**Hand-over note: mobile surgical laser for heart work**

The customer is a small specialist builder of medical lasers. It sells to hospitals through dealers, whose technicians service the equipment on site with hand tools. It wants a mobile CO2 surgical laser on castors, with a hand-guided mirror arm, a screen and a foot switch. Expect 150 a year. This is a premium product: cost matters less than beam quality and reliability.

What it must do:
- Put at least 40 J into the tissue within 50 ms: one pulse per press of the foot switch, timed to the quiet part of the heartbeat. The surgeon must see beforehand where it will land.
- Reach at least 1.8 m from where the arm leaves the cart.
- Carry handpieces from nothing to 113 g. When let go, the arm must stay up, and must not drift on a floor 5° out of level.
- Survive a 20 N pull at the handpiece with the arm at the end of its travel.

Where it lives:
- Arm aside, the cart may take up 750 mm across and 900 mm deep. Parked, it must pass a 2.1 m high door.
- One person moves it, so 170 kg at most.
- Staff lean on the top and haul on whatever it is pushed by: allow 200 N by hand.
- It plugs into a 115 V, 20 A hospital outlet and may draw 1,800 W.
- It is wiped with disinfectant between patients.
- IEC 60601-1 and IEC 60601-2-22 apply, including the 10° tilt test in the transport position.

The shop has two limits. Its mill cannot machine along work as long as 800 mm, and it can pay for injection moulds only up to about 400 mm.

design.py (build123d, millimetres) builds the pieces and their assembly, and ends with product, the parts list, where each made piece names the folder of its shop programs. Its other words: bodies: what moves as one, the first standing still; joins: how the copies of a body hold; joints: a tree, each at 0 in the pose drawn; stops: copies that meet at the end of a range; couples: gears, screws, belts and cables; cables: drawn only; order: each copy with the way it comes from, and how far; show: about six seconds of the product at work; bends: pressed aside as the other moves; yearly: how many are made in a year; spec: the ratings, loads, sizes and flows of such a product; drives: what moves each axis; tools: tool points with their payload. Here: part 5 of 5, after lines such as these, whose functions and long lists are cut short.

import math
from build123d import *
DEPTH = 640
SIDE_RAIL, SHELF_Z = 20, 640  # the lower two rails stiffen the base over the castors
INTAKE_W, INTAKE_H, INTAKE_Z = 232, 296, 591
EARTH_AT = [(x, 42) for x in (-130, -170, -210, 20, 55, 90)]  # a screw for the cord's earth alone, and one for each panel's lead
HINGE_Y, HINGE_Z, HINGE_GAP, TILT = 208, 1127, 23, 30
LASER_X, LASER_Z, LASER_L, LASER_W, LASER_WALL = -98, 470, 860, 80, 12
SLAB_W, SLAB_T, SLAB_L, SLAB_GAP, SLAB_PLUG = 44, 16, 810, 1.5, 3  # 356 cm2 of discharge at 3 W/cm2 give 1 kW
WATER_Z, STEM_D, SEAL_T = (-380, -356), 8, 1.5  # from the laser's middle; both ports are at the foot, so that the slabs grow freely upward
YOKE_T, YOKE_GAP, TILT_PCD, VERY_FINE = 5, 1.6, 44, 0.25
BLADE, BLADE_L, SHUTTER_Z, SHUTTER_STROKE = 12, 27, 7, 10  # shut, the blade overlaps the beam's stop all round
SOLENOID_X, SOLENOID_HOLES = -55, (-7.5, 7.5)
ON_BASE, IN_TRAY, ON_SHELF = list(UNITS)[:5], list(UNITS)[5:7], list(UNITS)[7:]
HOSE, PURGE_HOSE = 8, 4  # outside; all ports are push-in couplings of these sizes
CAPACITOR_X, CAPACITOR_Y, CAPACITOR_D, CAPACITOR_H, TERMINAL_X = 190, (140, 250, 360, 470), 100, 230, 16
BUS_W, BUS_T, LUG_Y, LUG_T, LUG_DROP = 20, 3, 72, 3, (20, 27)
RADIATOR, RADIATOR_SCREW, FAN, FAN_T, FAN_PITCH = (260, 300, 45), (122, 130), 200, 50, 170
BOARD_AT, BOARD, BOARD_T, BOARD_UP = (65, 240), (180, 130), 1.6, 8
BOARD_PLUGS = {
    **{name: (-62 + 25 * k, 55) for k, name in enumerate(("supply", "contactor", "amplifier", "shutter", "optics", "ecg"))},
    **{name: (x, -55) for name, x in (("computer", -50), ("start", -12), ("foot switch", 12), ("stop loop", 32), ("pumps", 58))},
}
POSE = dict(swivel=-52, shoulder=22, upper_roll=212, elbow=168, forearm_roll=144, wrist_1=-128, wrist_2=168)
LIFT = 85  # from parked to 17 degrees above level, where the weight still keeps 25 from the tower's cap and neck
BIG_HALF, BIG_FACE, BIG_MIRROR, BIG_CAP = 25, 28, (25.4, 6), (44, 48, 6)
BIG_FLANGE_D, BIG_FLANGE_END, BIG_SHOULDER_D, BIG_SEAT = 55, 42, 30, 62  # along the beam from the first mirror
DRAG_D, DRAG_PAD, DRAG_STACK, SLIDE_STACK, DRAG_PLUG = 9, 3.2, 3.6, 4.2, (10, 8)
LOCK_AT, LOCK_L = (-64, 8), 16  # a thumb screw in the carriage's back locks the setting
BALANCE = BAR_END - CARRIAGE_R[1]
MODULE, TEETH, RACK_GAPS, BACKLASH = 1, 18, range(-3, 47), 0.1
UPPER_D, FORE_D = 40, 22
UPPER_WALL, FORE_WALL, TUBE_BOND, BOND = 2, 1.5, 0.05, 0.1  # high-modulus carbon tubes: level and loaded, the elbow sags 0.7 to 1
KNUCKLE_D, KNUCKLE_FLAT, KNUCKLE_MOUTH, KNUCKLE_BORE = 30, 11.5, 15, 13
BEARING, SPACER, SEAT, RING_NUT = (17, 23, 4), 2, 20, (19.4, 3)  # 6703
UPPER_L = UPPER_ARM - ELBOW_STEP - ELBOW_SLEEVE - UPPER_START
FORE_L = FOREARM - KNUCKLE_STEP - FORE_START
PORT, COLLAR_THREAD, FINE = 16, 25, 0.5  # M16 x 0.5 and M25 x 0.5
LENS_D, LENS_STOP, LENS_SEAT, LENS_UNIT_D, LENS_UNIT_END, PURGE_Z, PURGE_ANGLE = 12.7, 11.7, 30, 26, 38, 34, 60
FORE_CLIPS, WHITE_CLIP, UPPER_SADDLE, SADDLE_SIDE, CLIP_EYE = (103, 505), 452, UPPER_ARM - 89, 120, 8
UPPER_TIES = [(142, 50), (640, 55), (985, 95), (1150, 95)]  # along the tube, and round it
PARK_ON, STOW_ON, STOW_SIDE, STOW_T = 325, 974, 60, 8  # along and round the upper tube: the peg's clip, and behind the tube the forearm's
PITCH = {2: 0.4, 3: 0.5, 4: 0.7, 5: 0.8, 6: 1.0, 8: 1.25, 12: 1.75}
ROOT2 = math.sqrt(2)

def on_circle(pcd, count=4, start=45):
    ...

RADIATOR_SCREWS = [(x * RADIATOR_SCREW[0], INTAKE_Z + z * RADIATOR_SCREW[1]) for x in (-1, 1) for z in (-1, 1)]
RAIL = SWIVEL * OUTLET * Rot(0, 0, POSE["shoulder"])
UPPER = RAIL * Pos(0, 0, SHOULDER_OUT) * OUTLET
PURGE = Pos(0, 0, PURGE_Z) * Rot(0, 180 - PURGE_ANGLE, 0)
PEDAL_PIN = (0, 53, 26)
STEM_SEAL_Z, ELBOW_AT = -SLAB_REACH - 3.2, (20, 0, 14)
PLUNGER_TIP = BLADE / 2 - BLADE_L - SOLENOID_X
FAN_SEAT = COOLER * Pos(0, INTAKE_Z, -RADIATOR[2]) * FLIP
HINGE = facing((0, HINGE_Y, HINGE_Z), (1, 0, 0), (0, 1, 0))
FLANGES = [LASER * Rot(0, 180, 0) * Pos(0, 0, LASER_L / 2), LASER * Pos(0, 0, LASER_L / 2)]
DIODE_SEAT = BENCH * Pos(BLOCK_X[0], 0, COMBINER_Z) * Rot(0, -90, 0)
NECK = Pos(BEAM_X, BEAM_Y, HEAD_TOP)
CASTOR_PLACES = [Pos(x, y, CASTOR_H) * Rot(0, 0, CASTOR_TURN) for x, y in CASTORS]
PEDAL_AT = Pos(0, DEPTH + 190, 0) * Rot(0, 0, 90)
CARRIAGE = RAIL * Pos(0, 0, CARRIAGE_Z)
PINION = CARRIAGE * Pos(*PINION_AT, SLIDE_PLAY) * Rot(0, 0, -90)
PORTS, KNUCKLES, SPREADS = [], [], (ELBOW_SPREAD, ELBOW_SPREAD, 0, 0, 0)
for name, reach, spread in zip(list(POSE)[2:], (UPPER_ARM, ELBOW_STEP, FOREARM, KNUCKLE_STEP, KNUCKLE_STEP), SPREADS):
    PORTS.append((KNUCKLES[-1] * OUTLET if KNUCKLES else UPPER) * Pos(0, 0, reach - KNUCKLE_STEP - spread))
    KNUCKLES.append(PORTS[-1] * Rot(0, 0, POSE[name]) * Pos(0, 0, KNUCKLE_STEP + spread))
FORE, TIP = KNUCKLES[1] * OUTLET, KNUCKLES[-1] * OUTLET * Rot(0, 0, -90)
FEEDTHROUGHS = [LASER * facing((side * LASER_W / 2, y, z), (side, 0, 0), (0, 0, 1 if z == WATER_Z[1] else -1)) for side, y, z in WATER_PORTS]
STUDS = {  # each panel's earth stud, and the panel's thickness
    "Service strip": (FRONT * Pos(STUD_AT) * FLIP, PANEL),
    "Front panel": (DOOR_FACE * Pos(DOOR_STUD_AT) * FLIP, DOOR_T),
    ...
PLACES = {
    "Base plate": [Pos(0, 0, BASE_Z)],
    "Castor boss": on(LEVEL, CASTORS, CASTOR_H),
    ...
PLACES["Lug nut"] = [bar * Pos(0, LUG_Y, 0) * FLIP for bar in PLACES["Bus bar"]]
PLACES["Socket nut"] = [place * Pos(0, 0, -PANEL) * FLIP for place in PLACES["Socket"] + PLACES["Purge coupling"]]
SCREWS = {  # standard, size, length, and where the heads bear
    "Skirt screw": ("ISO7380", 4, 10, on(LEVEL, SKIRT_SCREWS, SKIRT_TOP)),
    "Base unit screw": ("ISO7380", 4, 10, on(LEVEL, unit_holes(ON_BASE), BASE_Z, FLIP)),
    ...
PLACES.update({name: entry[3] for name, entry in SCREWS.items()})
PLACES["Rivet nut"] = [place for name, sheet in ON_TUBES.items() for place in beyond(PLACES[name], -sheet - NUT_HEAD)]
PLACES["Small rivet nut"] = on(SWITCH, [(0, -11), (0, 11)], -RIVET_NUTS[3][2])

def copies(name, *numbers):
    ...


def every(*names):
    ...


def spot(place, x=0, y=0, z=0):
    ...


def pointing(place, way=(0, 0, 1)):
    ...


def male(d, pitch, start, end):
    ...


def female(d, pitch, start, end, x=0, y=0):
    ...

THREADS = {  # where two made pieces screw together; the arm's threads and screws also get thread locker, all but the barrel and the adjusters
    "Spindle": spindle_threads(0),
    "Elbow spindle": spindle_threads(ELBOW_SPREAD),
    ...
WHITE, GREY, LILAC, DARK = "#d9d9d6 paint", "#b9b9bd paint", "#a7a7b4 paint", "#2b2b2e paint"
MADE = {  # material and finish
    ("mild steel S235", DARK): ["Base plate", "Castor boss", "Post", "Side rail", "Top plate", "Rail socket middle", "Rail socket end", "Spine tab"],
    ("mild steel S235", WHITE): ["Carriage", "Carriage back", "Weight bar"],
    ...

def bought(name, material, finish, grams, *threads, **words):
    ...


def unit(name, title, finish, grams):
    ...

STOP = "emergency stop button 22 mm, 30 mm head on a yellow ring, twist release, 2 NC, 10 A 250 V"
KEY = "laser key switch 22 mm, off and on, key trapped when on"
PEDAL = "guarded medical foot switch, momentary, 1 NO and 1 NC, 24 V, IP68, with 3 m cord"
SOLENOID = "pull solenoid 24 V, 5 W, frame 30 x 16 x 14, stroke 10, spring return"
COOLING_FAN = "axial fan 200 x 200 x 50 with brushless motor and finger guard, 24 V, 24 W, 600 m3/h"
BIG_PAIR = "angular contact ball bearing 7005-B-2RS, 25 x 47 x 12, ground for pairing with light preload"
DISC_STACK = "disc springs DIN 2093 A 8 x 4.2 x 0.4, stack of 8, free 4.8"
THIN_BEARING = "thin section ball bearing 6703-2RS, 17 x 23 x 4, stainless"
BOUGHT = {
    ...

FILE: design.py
    "Grommet": bought("push-in rubber grommet for a 30 mm hole in 5 mm plate", "rubber", "black rubber", 6),
    "Earth stud": {"bought": "STUD M4x10"},
    "Earth washer": bought("toothed lock washer DIN 6797 M4", "zinc steel", "zinc steel", 0.2),
    "Earth lug": bought("ring terminal M4, 2.5 mm2", "copper", "tin", 1),
    "Earth nut": {"bought": "ISO4032 M4"},
    "Gland nut": bought("panel nut M20 x 1.5", "PA6", "white plastic", 3, female(20, 1.5, 0, 5)),
    "Mains plug": bought("hospital grade mains plug NEMA 5-20P", "PA6", "black plastic", 70),
    "Breaker": bought("rocker circuit breaker switch 31 x 25, 2-pole, 20 A 250 V", "PA6", "black plastic", 30),
    "Key switch": bought(KEY, "PA6", "black plastic", 32, male(22, 1.5, 0, -12)),
    "Key": bought(KEY, "zinc", "black plastic", 24),
    "Start button": bought("illuminated push button 22 mm, green, 1 NO, lamp 24 V 0.5 W", "PA6", "#4f8f6c plastic", 30, male(22, 1.5, 0, -12)),
    "Interlock socket": bought("circular panel socket 22 mm, 4 pins, for the room interlock", "brass", "#a8706c plastic", 28, male(22, 1.5, 0, -12)),
    "Stop button": bought(STOP, "PA6", "yellow plastic", 42, male(22, 1.5, 0, -12)),
    "Stop head": bought(STOP, "PA6", "#8c1c14 plastic", 9),
    "Switch nut": bought("panel nut M22 x 1.5", "PA6", "grey plastic", 3, female(22, 1.5, 0, 5)),
    "Socket": bought("circular panel socket 12 mm, keyed", "brass", "chrome", 10, male(12, 1, 0, -12)),
    "Purge coupling": bought("bulkhead push-in coupling for 4 mm hose, M12 x 1", "brass", "chrome", 12, male(12, 1, 0, -12)),
    "Socket nut": bought("panel nut M12 x 1", "brass", "chrome", 2, female(12, 1, 0, 3)),
    "Cover switch": bought("cover interlock switch, plunger with 3 mm overtravel, 5 A 250 V", "PBT", "black plastic", 7),
    "Foot switch": bought(PEDAL, "ABS", "black plastic", 480),
    "Foot pedal": bought(PEDAL, "ABS", "grey plastic", 56),
    "Tilt stop pin": bought("hardened dowel pin 6 m6 x 16, steel, ISO 8734", "hardened steel, 60 HRC", "ground steel", 3.5),
    "Neck dowel": {"bought": "ISO2338 5x14"},
    "Head dowel": {"bought": "ISO2338 5x14"},
    "Shoulder stop pin": bought("hardened dowel pin 8 m6 x 50, steel, ISO 8734", "hardened steel, 60 HRC", "ground steel", 20),
    "Knob pin": bought("spring pin ISO 8752 3 x 20", "spring steel", "blackened steel", 1),
    "Friction washer": bought("friction washer 8.2 x 26 x 1", "phenolic laminate", "brown", 1),
    "Disc spring": bought("disc springs DIN 2093 16 x 8.2 x 0.9, stack of 3, 900 N", "spring steel", "blackened steel", 3),
    "Pivot screw": bought("shoulder screw ISO 7379 8 x 25, M6", "steel", "blackened steel", 17, male(6, PITCH[6], 0, -11)),
    "Touch panel": bought("12 inch LCD touch panel, 24 V 12 W", "glass", "#17171b plastic", 950),
    "Charging supply": unit("Charging supply", "enclosed power supply 48 V 1500 W, 31 A, current limit set to 25 A", "aluminium", 3300),
    "Control supply": unit("Control supply", "enclosed power supply 24 V 200 W, 8.8 A, with input fuse, 215 x 115 x 30", "aluminium", 660),
    "Coolant tank": {**unit("Coolant tank", "coolant tank 2.5 l with thermostat, filled with deionised coolant", "white plastic", 2900), "material": "HDPE"},
    "Coolant pump": unit("Coolant pump", "coolant pump 24 V 40 W, 1.5 l/min at 1 bar, with flow switch", "black plastic", 1400),
    "Purge pump": unit("Purge pump", "diaphragm purge pump 24 V 6 W, with filter", "black plastic", 350),
    "Line filter": unit("Line filter", "medical mains filter 250 V 20 A, with covered terminals", "zinc steel", 450),
    "Bank fuse": {**unit("Bank fuse", "covered fuse block with negative bus, bolt-in fuses 125 A and 40 A, 58 V DC", "black plastic", 220), "material": "PA6"},
    "Bank contactor": unit("Bank contactor", "changeover DC contactor 250 A 48 V, covered, coil 24 V 12 W", "black plastic", 750),
    "Dump resistor": unit("Dump resistor", "aluminium-housed pulse resistor 2 ohm, 2 kJ", "aluminium", 190),
    "Computer": unit("Computer", "embedded computer 24 V 25 W, fanless", "black anodised aluminium", 1200),
    "Contactor": unit("Contactor", "contactor 2-pole 25 A with 1 NO auxiliary contact, coil 24 V 3 W", "grey plastic", 350),
    "ECG unit": unit("ECG unit", "ECG amplifier module with patient isolation, 24 V 2 W", "grey plastic", 250),
    "Transformer": bought("toroidal isolating transformer 115 V, 2000 VA, potted centre, with inrush limiter and thermal fuse", "copper", "black plastic", 16000,
        female(8, PITCH[8], 0, 20)),
    "Capacitor": bought("electrolytic capacitor 330000 uF 63 V, screw terminals, M12 stud", "aluminium", "#1d3a78 plastic", 2200, male(12, PITCH[12], 0, -16),
                        *[female(5, PITCH[5], CAPACITOR_H + 6, CAPACITOR_H - 4, x) for x in (-TERMINAL_X, TERMINAL_X)]),
    "RF amplifier": bought("RF amplifier module 81 MHz, 8 kW pulsed, 48 V, water-cooled", "aluminium", "aluminium", 6000),
    "Radiator": bought("radiator 260 x 300 x 45, 1 kW", "aluminium", "black paint", 1900, *[female(4, PITCH[4], 0, -8, x, z - INTAKE_Z) for x, z in RADIATOR_SCREWS],
                       *[female(4, PITCH[4], -RADIATOR[2], 8 - RADIATOR[2], x, y) for x, y in on_circle(FAN_PITCH * ROOT2)]),
    "Fan frame": bought(COOLING_FAN, "PBT", "black plastic", 520),
    "Fan rotor": bought(COOLING_FAN, "PBT", "dark grey plastic", 330),
    "Ceramic spacer": bought("ground alumina electrode spacer 55.6 x 55.6 x 12", "ceramic", "white", 75),
    "Gap spacer": bought("ground alumina electrode spacer 52 x 44 x 12", "ceramic", "white", 38),
    "Spacer plunger": bought("smooth spring plunger 4 x 5, stainless, 6 N", "stainless steel", "stainless steel", 0.4),
    "Water feedthrough": bought("coolant feedthrough M12 x 1, stainless, with an alumina stem and a swivelling push-in elbow for 8 mm hose", "stainless steel", "stainless steel", 45,
        male(12, 1, SEAL_T, -10)),
    "Bonded seal": bought("bonded seal M12, 12.7 x 18 x 1.5, FKM in a stainless ring", "stainless steel", "stainless steel", 1.2),
    "Stem seal": {"bought": "ORING 5.5x1.5", "material": "rubber FKM"},
    "RF feedthrough": bought("ceramic RF feedthrough M8, sprung copper pin, with sealing washer", "copper", "white", 10, male(8, PITCH[8], 0, -LASER_WALL)),
    "Earth contact": bought("sealed RF earthing contact M8, sprung copper pin, with sealing washer", "copper", "silver", 12, male(8, PITCH[8], 0, -LASER_WALL)),
    "Rear mirror": bought("diamond-turned copper laser mirror 48 mm, concave R 908, gold-coated", "copper", "gold", 205),
    "Output mirror": bought("diamond-turned copper laser mirror 48 mm, concave R 757, with a cut edge, gold-coated", "copper", "gold", 184),
    "Yoke washer": bought("large washer DIN 9021 M6, 6.4 x 18 x 1.6", "stainless steel", "stainless steel", 2.8),
    "Fill valve": bought("gas fill valve M6, with sealing washer", "brass", "brass", 12, male(6, PITCH[6], 0, -8)),
    "Flange seal": bought("O-ring 77 x 2 FKM", "rubber FKM", "black rubber", 1),
    "Window seal": {"bought": "ORING 15x1.5", "material": "rubber FKM"},
    "Window": bought("zinc selenide window 20 x 3, coated", "glass", "#d8a028 clear", 5),
    "Spreading lens": bought("zinc selenide cylinder lens 12.7 mm, plano-concave, f -25 mm", "glass", "#d8a028 clear", 1.5),
    "Collimating lens": bought("zinc selenide cylinder lens 12.7 mm, plano-convex, f 75 mm", "glass", "#d8a028 clear", 1.5),
    "Combiner": bought("zinc selenide beam combiner 19 x 2", "glass", "#d8a028 clear", 3),
    "Dust plug": bought("silicone hole plug 19 mm", "silicone", "black rubber", 2),
    "Aiming diode": bought("laser diode module 635 nm 3 mW, 5 V, 11 x 30", "brass", "brass", 16),
    "Power detector": bought("fast thermopile power sensor with amplifier, 5 V, M12 x 1", "aluminium", "black anodised aluminium", 12, male(12, 1, 0, -6)),
    "Test detector": bought("thermopile energy sensor with beam absorber, 60 J, 5 V, M12 x 1", "copper", "black anodised aluminium", 35, male(12, 1, 0, -6)),
    "Shutter sensor": bought("convergent reflective photo sensor 19 x 10 x 6, range 1 mm, 5 V", "PBT", "black plastic", 2),
    "Solenoid frame": bought(SOLENOID, "zinc steel", "zinc steel", 32, *[female(3, PITCH[3], 0, 3, x) for x in SOLENOID_HOLES]),
    "Solenoid plunger": bought(SOLENOID, "steel", "steel", 8, male(3, PITCH[3], PLUNGER_TIP, PLUNGER_TIP + 5)),
    "Shoulder bearing inner": bought(BIG_PAIR, "steel", "steel", 25),
    "Shoulder bearing outer": bought(BIG_PAIR, "steel", "steel", 46),
    "Bearing inner": bought(THIN_BEARING, "stainless steel", "stainless steel", 1.5),
    "Bearing outer": bought(THIN_BEARING, "stainless steel", "stainless steel", 2.5),
    "Shim": bought("shim ring DIN 988 37 x 47 x 0.5", "steel", "steel", 2.6),
    "Drag spring": bought(f"{DISC_STACK}, 210 N at {DRAG_STACK}", "spring steel", "blackened steel", 0.9),
    "Slide spring": bought(f"{DISC_STACK}, 110 N at {SLIDE_STACK}", "spring steel", "blackened steel", 0.9),
    "Lock screw": bought("knurled thumb screw DIN 464 M5 x 16, with brass tip", "stainless steel", "stainless steel", 16, male(5, PITCH[5], 0, -LOCK_L)),
    "Shoulder cap screw": bought("shoulder screw 4 x 10, M3, 12.9", "steel", "stainless steel", 2.2, male(3, PITCH[3], -1.5, -7)),
    "Upper tube": bought(f"high-modulus carbon fibre tube {UPPER_D} x {UPPER_WALL}, ground, {UPPER_L} long, painted", "carbon fibre", WHITE, 480),
    "Forearm tube": bought(f"high-modulus carbon fibre tube {FORE_D} x {FORE_WALL}, ground, {FORE_L} long, painted", "carbon fibre", WHITE, 86),
    "Park clip": bought(f"spring steel tool clip for {UPPER_D} mm, plastic-coated", "spring steel", WHITE, 11, flexible=True),
    "Forearm clip": bought(f"spring steel tool clip for {FORE_D} mm, plastic-coated", "spring steel", WHITE, 7, flexible=True),
    "Shoulder mirror": bought("silicon mirror 25.4 x 6, 99.5% at 10.6 um", "glass", "gold", 7),
    "Mirror adjuster": bought("fine adjusting screw M4 x 0.5 x 8, with 18 mm knob", "aluminium", WHITE, 9, male(4, FINE, 0, BIG_CAP[2] + 2)),
    "Mirror": bought("silicon mirror 19 x 3, 99.5% at 10.6 um", "glass", "gold", 2),
    "Lens": bought("zinc selenide lens 12.7 mm, plano-convex, f 125 mm", "glass", "#d8a028 clear", 2),
    "Knob": bought("fluted knob 50 mm, 10 mm bore, cross-drilled", "bakelite", "black plastic", 32),
    "Cable tie": bought("nylon cable tie, 4.8 wide, cut to length", "PA6", "#d8d2a8 plastic", 1),
    "Lead saddle": bought("hose clip for 31 mm tube", "PA6", "white plastic", 3),
    "Hose clip": bought("hose clip for 22 mm tube, 26 wide", "PA6", "black plastic", 8),
    "Lead clip": bought("hose clip for 22 mm tube, 16 wide", "PA6", "white plastic", 4),
    **{name: {"bought": f"{kind} {'' if kind == 'TAPPING' else 'M'}{d}x{length}"} for name, (kind, d, length, _) in SCREWS.items()},
}
for name, pitch in (("Drag screw", 1), ("Tilt screw", VERY_FINE), ("Diode screw", VERY_FINE), ("Mirror push screw", VERY_FINE)):
    _, d, length, _ = SCREWS[name]
    BOUGHT[name] = bought(f"fine-pitch set screw M{d} x {pitch} x {length}", "steel", "blackened steel", round(0.005 * d * d * length, 2), male(d, pitch, 0, -length))
for name in ("Front screw", "Strip screw", "Rear screw", "Tower screw", "Cap screw", "Deck screw", "Plate screw", "Guard screw", "Hub screw", "Carriage screw", "Mirror screw"):
    BOUGHT[name]["finish"] = "stainless steel"


def pair(k):
    return 2 * k - 1, 2 * k


def triple(k):
    return 3 * k - 2, 3 * k - 1, 3 * k


def sized(name, k):
    """The piece and its copy in the small joint k: the first two joints have the elbow's long pieces."""
    return (f"Elbow {name.lower()}", k) if k <= 2 else (name, k - 2)


def inner_side(k):
    """What the link before it carries of the small joint k."""
    return copies(*sized("Spindle", k)) + copies(*sized("Inner spacer", k)) + copies("Ring nut", k) + copies("Bearing inner", *pair(k))


def outer_side(k):
    singles = copies(*sized("Knuckle", k)) + copies(*sized("Spacer", k)) + [f"{name}-{k}" for name in ("Collar", "Mirror", "Mirror cap")]
    return singles + copies("Bearing outer", *pair(k)) + copies("Mirror screw", *pair(k)) + copies("Mirror push screw", *triple(k))


def shoulder_mirror(k):
    singles = [f"{name}-{k}" for name in ("Shoulder cap", "Shoulder mirror", "Cap pivot")]
    return singles + [copy for name in ("Cap spring", "Shoulder cap screw", "Mirror adjuster") for copy in copies(name, *pair(k))]


IN_SWIVEL, IN_HUB, IN_CARRIAGE = (1, 2), (3, 4, 5, 6, 7), (8, 9)  # the drag pads
BODIES = {
    "frame": ["Base plate-1"],
    "swivel": every("Swivel knuckle", "Shoulder spindle", "Shoulder bearing inner", "Shoulder nut", "Cheek", "Swivel screw", "Cheek screw") + shoulder_mirror(1),
    "upper arm": every("Shoulder hub", "Shoulder stop pin", "Balance rail", "Guard", "Guard screw", "Shoulder knuckle", "Knuckle screw", "Hub screw", "Upper sleeve",
        "Upper tube", "Stow post", "Forearm clip", "Cable tie", "Lead saddle", "Elbow sleeve")
    + [copy for name in ("Drag pad", "Drag spring", "Drag screw") for copy in copies(name, *IN_HUB)]
    + shoulder_mirror(2) + copies("Shoulder bearing outer", 3, 4) + ["Shim-2", "Clip screw-2"] + inner_side(1),
    "counterweight": every("Carriage", "Carriage back", "Weight bar", "Weight screw", "Carriage screw", "Slide spring", "Lock screw")
    + copies("Drag pad", *IN_CARRIAGE) + copies("Drag screw", *IN_CARRIAGE),
    "knob": every("Pinion", "Knob", "Knob pin"),
    "elbow": outer_side(1) + inner_side(2),
    "forearm": outer_side(2) + every("Forearm sleeve", "Forearm tube", "Hose clip", "Lead clip", "Wrist sleeve") + inner_side(3),
    "wrist 1": outer_side(3) + inner_side(4),
    "wrist 2": outer_side(4) + inner_side(5),
    "tip": outer_side(5) + every("Lens unit", "Lens", "Purge tube"),
    "screen": every("Ear right", "Ear left", "Tilt stop pin", "Screen back", "Touch panel", "Bezel", "Ear screw", "Bezel screw"),
    "shutter": every("Solenoid plunger", "Shutter blade"),
    "fan": every("Fan rotor"),
    "key": every("Key"),
    "stop head": every("Stop head"),
    "pedal": every("Foot pedal"),
    **{f"fork {k}": [f"Castor fork-{k}", f"Castor pedal-{k}"] for k in (1, 2, 3, 4)},
    **{f"wheel {k}": [f"Castor wheel-{k}"] for k in (1, 2, 3, 4)},
}


def joint(name, parent, child, place, way=(0, 0, 1), kind="hinge", **words):
    return {"name": name, "type": kind, "on": parent, "moves": child, "at": spot(place), "axis": pointing(place, way), **words}


LEVEL_ARM = 90 - POSE["shoulder"]
RAISED = {"shoulder": LEVEL_ARM}
WRIST_OUT = {**RAISED, "forearm roll": 180 - POSE["forearm_roll"]}  # turned away, the wrist passes the upper tube
STOWED = {"upper roll": STOW_SIDE - POSE["upper_roll"], "elbow": -POSE["elbow"], "forearm roll": WRIST_OUT["forearm roll"]}  # for transport, the forearm lies in its clip
LINKS = ["upper arm", "elbow", "forearm", "wrist 1", "wrist 2", "tip"]

JOINTS = [
    # The swivel and the five outer joints have no stops, and are listed as endless; lead and hose limit them to about a turn
    joint("swivel", "frame", "swivel", NECK, after=RAISED, holds_by=["Drag pad-1", "Shoulder spindle-1"]),
    joint("shoulder", "swivel", "upper arm", RAIL * Pos(0, 0, BIG_SEAT), range=[0, LIFT], holds_by=["Drag pad-3", "Shoulder spindle-2"]),
    joint("balance", "upper arm", "counterweight", CARRIAGE, (-1, 0, 0), "slide", range=[0, BALANCE], holds_by=["Drag pad-8", "Balance rail-1"]),
    joint("balance knob", "counterweight", "knob", PINION, range=[0, round(BALANCE * 360 / (math.pi * MODULE * TEETH), 2)], holds_by=["Drag pad-9", "Balance rail-1"]),
    *[joint(name.replace("_", " "), LINKS[k], LINKS[k + 1], PORTS[k] * Pos(0, 0, SEAT), after=WRIST_OUT if name == "elbow" else RAISED, holds_by="hand", posed=True)
      for k, name in enumerate(list(POSE)[2:])],
    joint("screen tilt", "frame", "screen", HINGE, (0, 0, -1), range=[0, TILT], holds_by=["Friction washer-1", "Ear right-1"]),
    joint("shutter", "frame", "shutter", PLACES["Shutter blade"][0], (-1, 0, 0), "slide", range=[0, SHUTTER_STROKE]),
    joint("fan", "frame", "fan", FAN_SEAT),
    joint("key", "frame", "key", PLACES["Key"][0], (0, 0, -1), range=[0, 90], holds_by=["Key switch-1", "Key-1"]),
    joint("stop button", "frame", "stop head", PLACES["Stop head"][0], (0, 0, -1), "slide", range=[0, 5], holds_by=["Stop button-1", "Stop head-1"]),
    joint("pedal", "frame", "pedal", PEDAL_AT * Pos(PEDAL_PIN), (1, 0, 0), range=[0, 3.3], holds_by=["Foot switch-1", "Foot pedal-1"]),
    *[joint(f"castor {k}", "frame", f"fork {k}", place) for k, place in enumerate(CASTOR_PLACES, 1)],
    *[joint(f"castor wheel {k}", f"fork {k}", f"wheel {k}", place) for k, place in enumerate(PLACES["Castor wheel"], 1)],
]


def joined(how, first, second):
    """Joins each copy of the first piece to the copy of the second that is meant for it, or to its only one."""
    return [[copy, copies(second)[k * len(PLACES[second]) // len(PLACES[first])], how] for k, copy in enumerate(copies(first))]


def tube_at(place):
    """The post or rail whose axis passes nearest."""
    axes = {**{copy: Axis(post.position, (0, 0, 1)) for copy, post in zip(copies("Post"), PLACES["Post"])},
        **{copy: Axis(rail.position, (0, 1, 0)) for copy, rail in zip(copies("Side rail"), PLACES["Side rail"])}}
    return min(axes, key=lambda copy: (place.position - axes[copy].position).cross(axes[copy].direction).length)


JOINS = [
    # MIG on the frame; TIG on the push rail and the electrodes; the glue inside the laser is a ceramic cement
    *joined("weld", "Castor boss", "Base plate"), *joined("weld", "Post", "Base plate"), *joined("weld", "Post", "Top plate"),
    *joined("weld", "Rail socket middle", "Top plate"), *joined("weld", "Rail socket end", "Top plate"), *joined("weld", "Spine tab", "Top plate"),
    *[[f"Side rail-{side + level}", f"Post-{side + row}", "weld"] for side in (1, 2) for row in (0, 2) for level in (0, 2)],
    *[[rail, "Base plate-1", "weld"] for rail in copies("Side rail", 3, 4)],
    *[join for grip, k in (("Push rail left-1", 1), ("Push rail-1", 2))
      for join in ([grip, "Rail waist-1", "weld"], [f"Rail post end-{k}", grip, "weld"], [f"Rail cap-{k}", grip, "glue"])],
    *joined("weld", "Rail post middle", "Rail waist"), *joined("weld", "Electrode plug", "Electrode"),
    *[[copy, tube_at(place), "crimp"] for name in ("Rivet nut", "Small rivet nut") for copy, place in zip(copies(name), PLACES[name])],
    *joined("solder", "Coax socket", "Matching strap"), *joined("solder", "Trimmer", "Matching strap"),
    ["Trimmer-1", "RF feedthrough-1", "solder"], ["Trimmer-2", "Earth contact-1", "solder"],
    *joined("glue", "Bumper", "Skirt"), *joined("glue", "Deck liner", "Deck"), *joined("glue", "Plinth liner", "Deck"), *joined("glue", "Peg", "Holder"),
    ["Cover pad-1", "Laser housing-1", "glue"], ["Cover pad-2", "Steering block-1", "glue"],
    *[[spacer, electrode, "glue"] for spacer in every("Ceramic spacer", "Gap spacer") for electrode in copies("Electrode")], *joined("glue", "Spacer plunger", "Ceramic spacer"),
    *joined("glue", "Combiner", "Optics block"), *joined("glue", "Spreading lens", "Lens cell"), *joined("glue", "Collimating lens", "Shaper tube"),
    *joined("glue", "Shoulder mirror", "Shoulder cap"), *joined("glue", "Mirror", "Mirror cap"), *joined("glue", "Lens", "Lens unit"), *joined("glue", "Purge tube", "Lens unit"),
    *joined("glue", "Upper sleeve", "Upper tube"), *joined("glue", "Elbow sleeve", "Upper tube"), *joined("glue", "Forearm sleeve", "Forearm tube"),
    *joined("glue", "Wrist sleeve", "Forearm tube"), *joined("glue", "Stow post", "Upper tube"),
    *joined("press", "Board standoff", "Shelf"), *[[stud, f"{panel}-1", "press"] for stud, panel in zip(copies("Earth stud"), STUDS)], *joined("press", "Clinch nut", "Front panel"),
    *joined("press", "Tilt stop pin", "Ear right"), *joined("press", "Neck dowel", "Tower head"), *joined("press", "Shoulder stop pin", "Shoulder hub"),
    *joined("press", "Head dowel", "Spine"), *joined("press", "Shoulder bearing inner", "Shoulder spindle"),  # k5
    *[[ring, *copies(*sized("Spindle", k)), "press"] for k in range(1, 6) for ring in copies("Bearing inner", pair(k)[0])],  # the far ring slides, for the preload
    *joined("press", "Knob pin", "Pinion"), *joined("press", "Dust plug", "Optics block"), *joined("snap", "Breaker", "Service strip"),
    *joined("tie", "Cable tie", "Upper tube"), *joined("clamp", "Lead saddle", "Elbow sleeve"), *joined("clamp", "Hose clip", "Forearm tube"),
    *joined("clamp", "Lead clip", "Forearm tube"),
]

PLUS, MINUS = (0, 0, 1), (0, 0, -1)


def fit(names, way=PLUS, travel=40, only=()):
    """One step for each copy, which comes from that way of its own place; names joined by + go in as one."""
    names = names.split(" + ")
    return [{"put": [f"{name}-{k}" for name in names], "from": pointing(PLACES[names[0]][k - 1], way), "travel": travel} for k in only or range(1, len(PLACES[names[0]]) + 1)]


def drive(*names, only=()):
    """Screws; those that point the same way go in one step."""
    steps = {}
    for name in names:
        for step in fit(name, PLUS, SCREWS[name][2] + 15, only):
            steps.setdefault((name, *step["from"]), {**step, "put": []})["put"] += step["put"]
    return list(steps.values())


def led(names, *path):
    """Comes in by several straight moves, given from its place outward."""
    return [{"put": [name], "path": [list(move) for move in path]} for name in names]


def group(name, first, steps, way, travel):
    """Built aside on its first copy, then put in; in place of the travel there may be a second move."""
    step = led(["@" + name], way, travel)[0] if isinstance(travel, tuple) else {"put": ["@" + name], "from": list(way), "travel": travel}
    return [{"group": name, "steps": [{"put": [first]}, *steps]}, step]


def earthing(k):
    lug_number = len(EARTH_AT) + k
    return [*fit("Earth stud", MINUS, only=[k]), *fit("Earth washer", only=[lug_number]), *fit("Earth lug", only=[lug_number]), *fit("Earth nut", only=[k])]


def mirror_cap(cap, glass, k, *more):
    return group(f"{cap.lower()} {k}", f"{cap}-{k}", [*fit(glass, MINUS, 15, [k]), *more], pointing(PLACES[cap][k - 1]), 20)


def shoulder_cap(k):
    steps = mirror_cap("Shoulder cap", "Shoulder mirror", k, *drive("Cap pivot", only=[k]), *fit("Mirror adjuster", only=pair(k)))
    return steps + fit("Cap spring", only=pair(k)) + fit("Shoulder cap screw", only=pair(k))


def small_joint(k):
    def put(name, travel):
        name, number = sized(name, k)
        return fit(name, travel=travel + SPREADS[k - 1], only=[number])

    near, far = pair(k)
    rings, way = "Bearing inner + Bearing outer", 25 + SPREADS[k - 1]
    return [*put("Spindle", 12), *fit("Collar", travel=way, only=[k]), *fit(rings, travel=way, only=[near]), *put("Spacer", 15), *put("Inner spacer", 15),
            *fit(rings, travel=15, only=[far]), *fit("Ring nut", travel=10, only=[k]), *put("Knuckle", 25),
            *mirror_cap("Mirror cap", "Mirror", k, *drive("Mirror push screw", only=triple(k))), *drive("Mirror screw", only=pair(k))]


def big_bearings(k, drags):
    near, far = pair(k)
    rings = "Shoulder bearing inner + Shoulder bearing outer"
    return [*fit("Shim", only=[k]), *fit(rings, only=[near]), *fit(rings, only=[far]), *fit("Shoulder nut", only=[k]),
            *fit("Drag pad", only=drags), *fit("Drag spring", only=drags), *drive("Drag screw", only=drags)]


def laser_end(k, name, *more):
    steps = [*fit(f"{name} mirror"), *drive("Resonator screw", only=pair(k)), *fit("Flange seal", MINUS, only=[k]), *more,
             *fit("Yoke washer", only=[k]), *fit("Mirror yoke", only=[k]), *drive("Yoke bolt", only=[k]), *drive("Tilt screw", only=triple(k))]
    return group(f"{name.lower()} end", f"{name} flange-1", steps, pointing(FLANGES[k - 1]), 40)


def feedthrough(k):
    return group(f"feedthrough {k}", f"Water feedthrough-{k}", [*fit("Bonded seal", MINUS, only=[k]), *fit("Stem seal", MINUS, only=[k])], pointing(FEEDTHROUGHS[k - 1]), 40)


BASE_EARTHS = range(1, len(EARTH_AT) + 1)
ORDER = [
    {"put": ["Base plate-1"]}, *fit("Castor boss", MINUS), *fit("Post"), *fit("Side rail", PLUS), *fit("Top plate"), *fit("Rail socket middle"), *fit("Rail socket end"),
    *fit("Spine tab", (0, 1, 0)), *fit("Rivet nut", travel=15), *fit("Small rivet nut", travel=15), *fit("Grommet"),
    *fit("Castor stem + Castor fork + Castor wheel + Castor pedal", MINUS),
    *fit("Skirt standoff"), *group("skirt", "Skirt-1", fit("Bumper", (1, 0, 0)), PLUS, 950), *drive("Skirt screw"),
    *led([copy for name in ("Earth washer", "Earth lug", "Earth screw") for copy in copies(name, *BASE_EARTHS)], (0, 0, 30), (0, 70, 0), (0, 0, 900)),
    *fit("Spine", travel=850), *drive("Tab bolt"), *fit("Transformer", travel=60), *fit("Drip tray", MINUS, 60),
    *[step for name in ON_BASE + IN_TRAY for step in fit(name, travel=60)], *drive("Base bolt", "Base unit screw", "Tray screw"),
    *led(copies("Capacitor"), (0, 0, 70), (200, 0, 0)), *fit("Capacitor nut"),
    *group("cooler", "Cooler plate-1", [*fit("Radiator", MINUS), *drive("Radiator screw"), *fit("Fan frame + Fan rotor"), *drive("Fan screw")], (0, 45, 0), (0, 0, 700)),
    *drive("Cooler screw"),
    *fit("Bus bar"), *fit("Power lug"), *drive("Terminal screw", "Lug screw"), *fit("Lug nut"), *fit("Bus standoff"), *fit("Bus cover"), *drive("Bus cover screw"),
    *fit("RF amplifier"), *drive("Amplifier bolt"), *fit("Cover switch"), *drive("Switch screw"),
    *group("shelf", "Shelf-1", [*fit("Board standoff", MINUS), *[step for name in ON_SHELF for step in fit(name)], *drive("Shelf unit screw"), *fit("Timing board"),
        *drive("Board screw")], (0, 0, 5), (560, 0, 0)),
    *led(copies("Shelf screw", 1, 2), (0, 0, 30), (-60, 0, 0)), *led(copies("Shelf screw", 3, 4), (0, 0, 30), (60, 0, 0)),
    *group("laser", "Laser housing-1", [
        {"group": "front slab", "steps": [{"put": ["Electrode-1"]}, *fit("Electrode plug", only=[1, 2])]},
        {"group": "rear slab", "steps": [{"put": ["Electrode-2"]}, *fit("Electrode plug", only=[3, 4])]},
        *group("slabs", "@front slab", [
            *fit("Gap spacer", PLUS, SLAB_L / 2 + 20, [2]),
            *[step for k, way in ((1, MINUS), (2, PLUS)) for step in group(f"spacer {k}", f"Ceramic spacer-{k}", fit("Spacer plunger", only=pair(k)), way, 170)],
            *fit("Gap spacer", MINUS, only=[1]), *fit("Gap spacer", only=[3]),
            {"put": ["@rear slab"], "from": list(PLUS), "travel": SLAB_L + 10}, *fit("Shunt coil"), *drive("Coil screw")], PLUS, LASER_L),
        *[step for k in (1, 2, 3, 4) for step in feedthrough(k)], *fit("RF feedthrough"), *fit("Earth contact"), *fit("Matching box"), *drive("Box screw"),
        *fit("Coax socket"), *fit("Matching strap"), *fit("Trimmer"), *fit("Matching lid"), *drive("Lid screw"),
        *laser_end(1, "Rear", *fit("Fill valve")), *laser_end(2, "Output", *fit("Window seal"), *fit("Window"), *fit("Window ring")),
        *drive("Flange screw")], (0, 5, 0), (0, 0, 1400)), *drive("Laser bolt"),
    *fit("Deck standoff"), *fit("Plinth standoff"), *fit("Screen pillar"), *drive("Pillar bolt"),
    *group("deck", "Deck-1", [*fit("Deck liner", MINUS, 70), *fit("Plinth liner", MINUS, 70), *fit("Barrel stud"), *drive("Stud screw"), *fit("Foot plate"), *drive("Plate screw"), *fit("Plate nut")], PLUS, 850),
    *drive("Deck screw"),
    *group("push rail", "Rail waist-1", [*fit("Push rail", (1, 0, 0)), *fit("Push rail left", (-1, 0, 0)), *fit("Rail post middle", MINUS), *fit("Rail post end", MINUS),
        *fit("Rail cap")], (0, -1, 0), 70), *drive("Rail bolt", "Middle rail bolt"),
    *group("optics", "Optical plate-1", [
        {"group": "shutter", "steps": [{"put": ["Solenoid frame-1", "Solenoid plunger-1"]}, *fit("Shutter blade", (1, 0, 0))]},
        {"put": ["@shutter"], "from": list(PLUS), "travel": 30}, *drive("Solenoid screw"), *fit("Shutter sensor"), *drive("Sensor screw"),
        *fit("Optics block"), *drive("Block screw"), *fit("Test detector"), *fit("Combiner", travel=45), *fit("Dust plug"), *fit("Power detector"),
        *group("aiming", "Diode holder-1", [*fit("Aiming diode"), *drive("Diode screw")], pointing(DIODE_SEAT), 20),
        *group("shaper", "Shaper tube-1", [*fit("Collimating lens"), *group("cell", "Lens cell-1", fit("Spreading lens"), MINUS, 40), *drive("Cell screw")], MINUS, 20),
        *drive("Shaper screw")], (0, 1, 0), 60), *drive("Bench bolt"),
    *fit("Link tube"), *group("steering", "Steering block-1", [*shoulder_cap(3), *shoulder_cap(4)], PLUS, 210), *drive("Steering bolt"), *fit("Tower rib", (0, -1, 0)), *drive("Rib bolt"),
    *fit("Beam tube"), *fit("Head dowel"), *fit("Tower head"), *drive("Head bolt"), *fit("Neck dowel"), *fit("Cover standoff"), *fit("Side standoff"),
    *fit("Rest block", (1, 0, 0)), *drive("Rest bolt"), *fit("Cover rest"), *fit("Cover pad"),
    *fit("Tower cover", (-1, 0, 0), 170),
    *group("tower side", "Tower side-1", [*fit("Hose hook"), *drive("Hook screw"), *fit("Socket", only=[3]), *fit("Purge coupling"), *fit("Socket nut", only=[3, 4])],
        (1, 0, 0), 40), *drive("Tower screw"),
    *fit("Tower cap", travel=170), *drive("Cap screw"),
    *group("peg", "Rest peg-1", fit("Peg nut", MINUS), (1, 0, 0), 30), *fit("Park clip"), *drive("Clip screw", only=[1]),
    *fit("Screen foot", (0, 1, 0)), *drive("Foot bolt"),
    *fit("Friction washer"), *group("right ear", "Ear right-1", fit("Tilt stop pin", MINUS), (1, 0, 0), 20), *fit("Ear left", MINUS), *fit("Disc spring", travel=60),
    *fit("Pivot screw", travel=80),
    *fit("Screen back", MINUS, 60), *drive("Ear screw"), *fit("Touch panel"), *fit("Bezel"), *led(copies("Bezel screw"), (0, 50, 0), (0, 0, 800)),
    *group("service strip", "Service strip-1", [*earthing(1), *fit("Breaker"), *fit("Key switch + Key", travel=55), *fit("Start button", travel=55), *fit("Interlock socket"),
        *fit("Stop button + Stop head", travel=55), *fit("Switch nut", travel=55),
                                                *fit("Socket", only=[1]), *fit("Socket nut", only=[1])], (0, -1, 0), 60), *drive("Strip screw"),
    *group("front", "Front panel-1", [*earthing(2), *fit("Clinch nut"), *fit("Holder"), *fit("Grille", travel=90), *drive("Grille screw"),
        *led(copies("Peg"), pointing(PLACES["Peg"][0], (0, 0, 15)), (0, -80, 0)), *fit("Cord gland"), *fit("Gland nut")], (0, -1, 0), 30), *drive("Front screw"),
    *group("rear", "Rear panel-1", [*earthing(3), *fit("Socket", only=[2]), *fit("Socket nut", only=[2])], (0, 1, 0), 30), *drive("Rear screw"),
    *group("right side", "Side panel right-1", earthing(4), (1, 0, 0), 90), *group("left side", "Side panel left-1", earthing(5), (-1, 0, 0), 90), *drive("Side screw"),
    *group("swivel", "Swivel knuckle-1", [*fit("Shoulder spindle", only=[1]), *drive("Swivel screw"), *fit("Swivel housing", MINUS, 60), *big_bearings(1, IN_SWIVEL)], PLUS, 30),
    *drive("Neck bolt"),
    *fit("Shoulder spindle", only=[2]), *fit("Cheek", travel=60), *drive("Cheek screw"), *shoulder_cap(1),
    *group("hub", "Shoulder hub-1", fit("Shoulder stop pin", travel=50), pointing(RAIL), 60), *big_bearings(2, IN_HUB),
    *group("balance", "Balance rail-1", [
        *fit("Shoulder knuckle"), *drive("Knuckle screw"), *shoulder_cap(2), *fit("Guard"), *drive("Guard screw"),
        *fit("Pinion"), *fit("Carriage", travel=80), *group("weight", "Carriage back-1", [*fit("Weight bar", MINUS), *drive("Weight screw")], pointing(RAIL, MINUS), 30),
        *drive("Carriage screw"), *fit("Lock screw"), *fit("Drag pad", travel=60, only=IN_CARRIAGE), *fit("Slide spring", travel=60),
        *fit("Drag screw", travel=60, only=IN_CARRIAGE), *fit("Knob"), *fit("Knob pin")], pointing(RAIL), 30), *drive("Hub screw"),
    *group("upper arm", "Upper tube-1", [*fit("Upper sleeve", MINUS, 70), *fit("Elbow sleeve", travel=50), *fit("Lead saddle", travel=70),
        {"put": copies("Cable tie"), "in_place": "tied"}], pointing(UPPER, (0, 0, 20)), tuple(pointing(UPPER, (0, 80, 0)))),
    *fit("Stow post", (1, 0, 0)), *fit("Forearm clip"), *drive("Clip screw", only=[2]),  # bonded once the tube is screwed home, so that it stands behind the tube
    *small_joint(1), *small_joint(2),
    *group("forearm", "Forearm tube-1", [*fit("Hose clip", MINUS, 120, [1]), *fit("Lead clip", PLUS, 220), *fit("Hose clip", PLUS, 170, [2]), *fit("Forearm sleeve", MINUS),
        *fit("Wrist sleeve")], pointing(FORE), 10),
    *small_joint(3), *small_joint(4), *small_joint(5),
    *group("lens unit", "Lens unit-1", [*fit("Lens", MINUS), *fit("Purge tube")], pointing(TIP), 10),
    *fit("Barrel"), *fit("Foot switch + Foot pedal"), *fit("Mains plug"),
]


def cable(d, finish, *points):
    """A cable through points of the frame, or (body, point)."""
    given, points = [p if isinstance(p[0], str) else ("frame", p) for p in points], []
    for (body, a), (next_body, b) in zip(given, given[1:]):  # a long run stays straight between its bends
        run = Vector(*b) - Vector(*a)
        points += [(body, a)] + [(body, tuple(Vector(*a) + run * t)) for t in (0.25, 0.75) if run.length > 240 and body == next_body]
    points.append(given[-1])
    through = []
    for k, (body, point) in enumerate(points):
        before, here, after = (Vector(*points[min(max(i, 0), len(points) - 1)][1]) for i in (k - 1, k, k + 1))
        way = sum((leg / leg.length**2 for leg in (here - before, after - here) if leg.length), Vector()).normalized()
        through.append([body, [round(v, 1) for v in point], [round(v, 3) for v in way]])
    return {"d": d, "finish": finish, "through": through}


def coiled(path, radius, pitch):
    """The points of a coiled lead whose middle follows the path."""
    steps, across = round(path.length / pitch) * 4, (path % 0).cross(Vector(0, 1, 0))
    for k in range(steps + 1):
        middle, along = path @ (k / steps), path % (k / steps)
        across = (across - along * across.dot(along)).normalized()
        yield tuple(middle + (across * math.cos(k * math.pi / 2) + along.cross(across) * math.sin(k * math.pi / 2)) * radius)


def hank(centre, radius, pitch, turns):
    """The points of a cord that is wound flat on the floor, from the inside out."""
    for angle in range(0, round(360 * turns) + 1, 45):
        yield spot(Pos(centre) * Rot(0, 0, angle), radius + pitch * angle / 360)


def plug(name, up=0, aside=0):
    """Above a connector of the timing board."""
    x, y = BOARD_PLUGS[name]
    return BOARD_AT[0] + x + aside, BOARD_AT[1] + y, SHELF_Z + BOARD_UP + BOARD_T + 8 + up


def from_board(name, d, *points, aside=0, colour="grey"):
    return cable(d, f"{colour} plastic", plug(name, 0, aside), plug(name, 45, aside), *points)


def lug(k):
    return spot(PLACES["Earth lug"][k - 1], 16, 0, 2.2)


def bond(panel, base, *points):
    """From a screw on the base plate to a panel's stud."""
    x, y, z = lug(base)
    return cable(3, "green plastic", (x, y, z), (x + 10, y + 4, z + 14), *points, lug(len(EARTH_AT) + panel))


def coupling(k, inside=0):
    return spot(FEEDTHROUGHS[k - 1] * Pos(-inside, 0, 0), *ELBOW_AT)


def up_the_right(x, y):
    """Through the deck, between the laser and the tower's side."""
    return (x + 95, 510, 830), (x + 30, y, 960), (x, y, 1010), (x, y, 1080), (x, y, 1480)


def up_the_left(y):
    return (60, y - 80, 700), (-60, y + 14, 690), (-152, y + 10, 900), (-153, y, 1010), (-155, y, 1480)


def on_forearm(turn, out, *heights):
    return [("forearm", spot(FORE * Rot(0, 0, turn), out, 0, z)) for z in heights]


def down_the_arm(side, round_the_elbow):
    """Lead and hose, side by side: round to the back of the upper tube, under its ties, in a coil past the elbow, and through the forearm's clips."""
    aside = 1.8 * side
    tied, eye = UPPER_D / 2 + 2.2, FORE_D / 2 + CLIP_EYE / 2 + 1 - aside
    ties = [(turn, tied, z + 2.4) for z, turn in UPPER_TIES]
    upper = [(175, 30, 152), (145, 28, 128), (100, 26, 118), (62, 24, 124), ties[0], (55, tied, 200), (68, tied, PARK_ON), ties[1], (90, tied + 1, 900), *ties[2:],
             (105, tied + 1, UPPER_SADDLE - 30), (SADDLE_SIDE, KNUCKLE_D / 2 + CLIP_EYE / 2 + 1.5, UPPER_SADDLE + 5)]
    points = [("upper arm", spot(UPPER * Rot(0, 0, turn), out, aside, z)) for turn, out, z in upper] + [("elbow", point) for point in round_the_elbow]
    points += on_forearm(0, eye, FORE_CLIPS[0] - 2, FORE_CLIPS[0] + 30) + on_forearm(-45, 20 + 3 * side, 190) + on_forearm(-45 - 20 * side, 28 + 7 * side, 265)
    return points + on_forearm(0, eye + 4, WHITE_CLIP - 70) + on_forearm(0, eye, WHITE_CLIP - 20, WHITE_CLIP + 8, FORE_CLIPS[1] - 2, FORE_CLIPS[1] + 24, FORE_CLIPS[1] + 36)


LOOP = Edge.make_spline([(12, 518, 1570), (13, 508, 1505), (20, 498, 1466), (46, 494, 1449), (72, 492, 1468), (80, 490, 1530), (76, 488, 1650), (71, 486, 1770)])
ELBOW_COIL = Edge.make_spline([(388, 736, 783), (366, 722, 764), (350, 730, 725), (364, 742, 685), (398, 747, 675), (422, 724, 668), (414, 694, 650), (384, 693, 636), (371, 722, 634)])
BUS_PLUS, BUS_MINUS = (spot(place, 0, -LUG_DROP[0], -LUG_DROP[1]) for place in PLACES["Power lug"])
COAX = spot(PLACES["Coax socket"][0], z=20)
# Supply rails
#   115 V 20 A: plug, cord, breaker, line filter, isolating transformer; earth to its own screw on the base plate, and from the base to each panel.
#   115 V from the transformer: control supply, and through the contactor the charging supply.
#   48 V 25 A, as set, charging supply: through a 40 A fuse to the capacitor bank (1.3 F), which gives the RF amplifier 230 A for 50 ms through a 125 A fuse and the
#     bank contactor, and sags 8 V. When that contactor drops, it parts the amplifier from the bank, and the dump resistor empties the bank to 5 V in 6 s.
#   24 V 8.8 A, control supply: timing board, and from it, each on its own fuse, computer and screen (1.6 A), ECG unit (0.1 A), coolant pump (1.7 A), fan (1 A),
#     purge pump (0.3 A), and the stop loop.
#   24 V through the stop loop (stop button, key, room interlock, cover switch), closed by the start button and held by the contactor's auxiliary contact:
#     both contactors' coils (0.63 A), shutter solenoid (0.2 A).
#   5 V 0.3 A, regulator on the board: timers, gates, buzzer, sensors; the aiming diode only while armed.
#   Inputs: ECG, both foot switch contacts, both shutter sensors, start button, power and test detectors, flow switch and thermostat.
CABLES = [
    cable(12, "#34332c rubber", spot(PLACES["Mains plug"][0]), (-395, 820, 7), (-366, 660, 7), (-370, 459, 12), (-380, 200, 55), (-345, 60, 82), (-266, -25, 56),
          (-190, -48, 34), (-130, -72, 78), (-80, -88, 150), (-62, -80, 205), (-72, -40, 246), (-112, -18.5, 253)),
    cable(8, "black rubber", (-150, 11, 253), (-150, 50, 262), (-165, 80, 340), (-180, 85, 700), (-182, 85, 920), (-182, 66, 966), (-182, 30, 975)),
    cable(3, "green plastic", (-150, 11, 253), (-140, 40, 245), (-104, 46, 215), (-102, 43, 195), lug(1)),
    # each panel's earth lead, with slack to take the panel off
    bond(1, 2, (-190, 70, 300), (-192, 75, 860), (-150, 45, 925), (-128, 14, 940)),
    bond(2, 4, (90, 30, 300), (165, 26, 295), (166, 12, 262)),
    bond(3, 5, (130, 75, 250), (132, 330, 300), (128, 560, 300), (130, 610, 280), (60, 610, 250), (15, 622, 285)),
    bond(4, 6, (130, 32, 240), (180, 32, 258), (222, 34, 262), (250, 55, 250), (268, 80, 245)),
    bond(5, 3, (-205, 60, 290), (-240, 78, 265), (-268, 80, 245)),
    cable(8, "black rubber", (-166, 30, 975), (-166, 66, 966), (-166, 85, 920), (-163, 82, 460), (-135, 72, 365), (-40, 80, 330), (20, 165, 320), (38, 220, 285), (38, 225.5, 236)),
    cable(8, "black rubber", (38, 264.5, 236), (34, 266, 290), (-20, 280, 335), (-95, 305, 330), (-110, 320, 285)),
    cable(8, "black rubber", (-80, 390, 285), (-70, 410, 400), (30, 460, 600), (45, 470, 730), (45, 440, 772), (45, 404, 728)),
    cable(8, "black rubber", (-100, 420, 285), (-80, 450, 450), (-62, 464, 660), (-52, 440, 715), (-26, 402, 712), (-20, 393, 665)),
    cable(8, "black rubber", (30, 404, 728), (34, 440, 785), (66, 475, 730), (70, 470, 430), (80, 340, 330), (83, 318, 236)),
    # charging supply, fuse block, bank, contactor, amplifier, dump resistor
    cable(6, "red plastic", (36, 318, 236), (45, 300, 320), (115, 190, 345), (135, 80, 305), (175, 56, 285), (190, 43, 231)),
    cable(6, "black plastic", (17, 318, 236), (28, 295, 335), (105, 185, 358), (138, 88, 322), (182, 74, 290), (190, 67, 231)),
    cable(11, "red plastic", BUS_PLUS, (170, 46, 350), (158, 42, 290), (158, 43, 231)),
    cable(11, "black plastic", BUS_MINUS, (208, 49, 350), (220, 44, 290), (222, 43, 231)),
    cable(11, "red plastic", (158, 67, 231), (155, 64, 300), (128, 62, 345), (108, 82, 320), (108, 88, 271)),
    cable(11, "red plastic", (108, 132, 271), (100, 140, 330), (60, 300, 490), (-15, 470, 610), (-25, 490, 700), (-25, 490, 788)),
    cable(11, "black plastic", (222, 67, 231), (220, 68, 300), (185, 74, 355), (128, 88, 380), (112, 170, 405), (95, 310, 495), (10, 474, 600), (0, 490, 700), (0, 490, 788)),
    cable(5, "red plastic", (62, 132, 271), (61, 136, 295), (60, 160, 290), (60, 163, 217)),
    cable(5, "black plastic", (110, 187, 217), (105, 192, 270), (60, 270, 295), (29, 312, 275), (26.5, 318, 236)),
    cable(10, "black plastic", (32, 475, 925), (85, 480, 925), (125, 530, 870), (70, 575, 770), (-5, 582, 745), (-42, 582, 785), COAX),
    # coolant: tank, pump, amplifier, front slab, rear slab, radiator
    cable(HOSE, "clear", (-118, 215, 395), (-112, 212, 435), (-80, 175, 450), (-50, 134, 390), (-45, 130, 292)),
    cable(HOSE, "clear", (-45, 150, 292), (-44, 158, 360), (-50, 230, 440), (-120, 400, 560), (-158, 480, 680), (-160, 490, 788)),
    cable(HOSE, "clear", (-135, 490, 788), (-140, 492, 720), (-175, 520, 600), (-205, 550, 480), (-185, 560, 435), (-156, 561, 455), coupling(1)),
    cable(HOSE, "clear", coupling(2), (-40, 560, 605), (-5, 562, 620), (18, 570, 540), (2, 578, 450), (-38, 579, 455), coupling(3)),
    cable(HOSE, "clear", coupling(4), (-156, 578, 620), (-200, 520, 760), (-205, 300, 800), (-120, 150, 735), (-110, 90.5, 726)),
    cable(HOSE, "clear", (-110, 90.5, 456), (-112, 125, 456), (-117, 160, 432), (-118, 165, 395)),
    # control
    from_board("supply", 6, (-10, 320, 715), (-20, 337, 665)),
    from_board("computer", 6, (-15, 215, 740), (-58, 278, 738), (-63, 282, 698)),
    from_board("ecg", 4, (126, 345, 720), (125, 358, 683)),
    from_board("contactor", 4, (28, 325, 760), (30, 345, 728)),
    from_board("contactor", 4, (45, 220, 735), (70, 142, 700), (78, 134, 620), (85, 130, 400), (85, 132, 271)),
    from_board("amplifier", 4, (70, 400, 830), (60, 465, 860), (20, 475, 860)),
    from_board("pumps", 4, (118, 150, 695), (112, 136, 630), (50, 150, 500), (-25, 225, 330), (-45, 230, 274.5)),
    from_board("pumps", 4, (170, 200, 735), (195, 265, 725), (195, 270, 700)),
    from_board("pumps", 4, (100, 150, 700), (40, 132, 640), (0, 121, 610)),
    from_board("pumps", 4, (126, 150, 700), (122, 138, 625), (-40, 150, 490), (-145, 190, 440), (-150, 200, 377)),
    from_board("start", 4, (80, 130, 880), (94, 90, 972), (94, 45, 981)),
    from_board("stop loop", 3, (150, 130, 880), (175, 90, 966), (175, 47, 975)),
    cable(3, "grey plastic", (175, 47, 975), (165, 70, 972), (138, 62, 978), (130, 30, 981)),
    cable(3, "grey plastic", (130, 30, 981), (115, 80, 965), (-110, 85, 960), (-138, 45, 975)),
    cable(3, "grey plastic", (-138, 45, 975), (-120, 110, 950), (180, 300, 900), (215, 585, 828), (244, 611.5, 828)),
    from_board("stop loop", 3, (200, 330, 800), (215, 585, 812), (244, 611.5, 812)),
    cable(4, "grey plastic", (60, 15, 981), (62, 70, 970), (140, 260, 800), (165, 350, 725), (165, 358, 683)),
    from_board("foot switch", 4, (100, 300, 770), (130, 470, 730), (100, 600, 450), (-90, 600, 310), (-120, 625, 300)),
    cable(6, "black rubber", (-120, DEPTH + 9, 300), (-120, 700, 285), (-135, 750, 160), (-152, 830, 40), (-158, 890, 13), *hank((-220, 930, 3), 62, 8, 4.75),
          (-115, 830, 9), spot(PEDAL_AT, 0, 72, 10)),  # the foot switch's cord reaches the table
    cable(6, "grey plastic", (-63, 178, 698), (-55, 185, 800), (0, 208, 960), (0, 208, 1040), (0, 208, 1130), ("screen", (0, 212, 1158)), ("screen", (0, 215, 1185)),
          ("screen", (0, 210, 1220))),
    *[from_board("shutter", 2, *up_the_right(x, 612), (x - 12, 606, 1505), (x - 15, 594, 1508), (x - 15, 578, 1508), aside=aside, colour=colour)
      for x, aside, colour in ((-50, -5, "red"), (-46, -3, "black"))],
    from_board("shutter", 3, *up_the_right(-40, 612), (-41, 609, 1499), (-42, 593.5, 1505)),
    from_board("shutter", 3, *up_the_right(-34, 612), (-33, 609, 1499), (-32, 593.5, 1505)),
    *[from_board("optics", 1.5, *up_the_right(x, 612), (x + 4, 602, 1530), (x - 4, 576, z), (-50, 570, z), aside=aside, colour=colour)
      for x, z, aside, colour in ((-29, 1541, -4, "red"), (-24, 1547, 4, "black"))],
    from_board("optics", 3, (100, 400, 770), *up_the_left(600), (-152, 593, 1504), (-150, 577.5, 1508)),
    from_board("optics", 3, (106, 400, 770), *up_the_left(606), (-153, 598, 1536), (-150, 577.5, 1544)),
    cable(4, "grey plastic", (-99, 282, 698), (-60, 330, 800), (70, 440, 850), (20, 535, 970), (-24, 535, 1010), (-24, 534, 1080), (-17, 532, 1160), (-17, 527, 1540), (-19, 521, 1590)),
    cable(PURGE_HOSE, "clear", (195, 205, 717), (185, 250, 790), (100, 470, 860), (20, 548, 965), (-24, 548, 1010), (-24, 548, 1080), (-17, 550, 1160), (-17, 562, 1560),
          (-28, 566, 1625), (-39, 558, 1650), (-36, 547, 1658), (-23.5, 545, 1658)),
    # the coiled lead for a scanning handpiece, and the purge hose
    cable(3, "#77787a plastic", (0.5, 520, 1596), (14, 520, 1594), *coiled(LOOP, 9.5, 13), *down_the_arm(-1, coiled(ELBOW_COIL, 8.5, 13)),
          ("forearm", (400, 850, 158)), ("forearm", (340, 830, 210)), ("forearm", (355, 825, 280)), ("forearm", (410, 865, 290)), ("forearm", (455, 870, 296))),
    cable(12, "black plastic", ("forearm", (455, 870, 296)), ("forearm", (480, 870, 297)), ("forearm", (505, 870, 296))),
    cable(PURGE_HOSE, "#8a8b8d plastic", (0.5, 545, 1658), (24, 538, 1660), (38, 514, 1635), (20, 512, 1600), *[tuple(LOOP @ (k / 12)) for k in range(13)],
          *down_the_arm(1, [tuple(ELBOW_COIL @ (k / 10)) for k in range(11)]),
          *on_forearm(0, 24, 590), ("forearm", (478, 872, 105)), ("forearm", (515, 876, 95)), ("tip", spot(TIP * PURGE, z=50)), ("tip", spot(TIP * PURGE, z=24))),
]

product = {
    "name": "Mobile CO2 surgical laser with a seven-mirror arm",
    "yearly": 150,
    "pieces": {
        **{name: {"folder": name.lower().replace(" ", "_"), "material": material, "finish": finish, **({"threads": THREADS[name]} if name in THREADS else {})} for (material,
            finish), names in MADE.items() for name in names},
        **BOUGHT,
    },
    "bodies": BODIES,
    "joins": JOINS,
    "joints": JOINTS,
    "stops": [
        *[{"joint": "shoulder", "at": at, "between": ["Shoulder stop pin-1", "Cheek-1"]} for at in (0, LIFT)],
        {"joint": "balance", "at": 0, "between": ["Carriage-1", "Balance rail-1"]},
        {"joint": "balance", "at": BALANCE, "between": ["Carriage-1", "Guard-1"]},
        *[{"joint": "screen tilt", "at": at, "between": ["Tilt stop pin-1", "Screen foot-1"]} for at in (0, TILT)],
        *[{"joint": "shutter", "at": at, "between": ["Solenoid plunger-1", "Solenoid frame-1"]} for at in (0, SHUTTER_STROKE)],
    ],
    "bends": [["Park clip-1", "Upper tube-1"], ["Forearm clip-1", "Forearm tube-1"]],
    "couples": [{"follows": "balance", "drive": "balance knob", "ratio": math.pi * MODULE * TEETH / 360, "between": ["Balance rail-1", "Pinion-1"]}],
    "drives": [{"joint": "shutter", "by": ["Solenoid frame-1", "Solenoid plunger-1"], "rated": 1, "peak": 5, "speed": 300},
               {"joint": "fan", "by": ["Fan frame-1", "Fan rotor-1"], "rated": 0.06, "peak": 0.1, "speed": 16800}],
    "tools": [{"on": "Lens unit-1", "at": spot(TIP, z=LENS_UNIT_END + 5), "payload_kg": 0.113}],
    "cables": CABLES,
    "order": ORDER,
    "show": [
        {"move": {"shoulder": 75, "elbow": -75, "balance knob": 570, "screen tilt": 15}, "seconds": 1.8},
        {"move": {"swivel": -55, "forearm roll": 60, "wrist 1": 80, "wrist 2": -80}, "seconds": 1.2},
        {"move": {"pedal": 3, "shutter": SHUTTER_STROKE}, "light": True, "seconds": 0.4},
        {"move": {"pedal": 0, "shutter": 0, "swivel": -62, "shoulder": 70, "elbow": -62, "wrist 1": 60}, "seconds": 0.7},
        {"move": {"pedal": 3, "shutter": SHUTTER_STROKE}, "light": True, "seconds": 0.4},
        {"move": {"pedal": 0, "shutter": 0, "swivel": 0, "shoulder": 60, **STOWED}, "seconds": 1.5},
        {"move": {"shoulder": 0}, "seconds": 1},
    ],
    "spec": {"grams": 154000, "volts": 115, "watts": 1800,
             "flows": [{"of": "water", "bar": 1, "in": coupling(first, 4), "out": coupling(second, 4), "bore": 3} for first, second in (pair(1), pair(2))]},
}
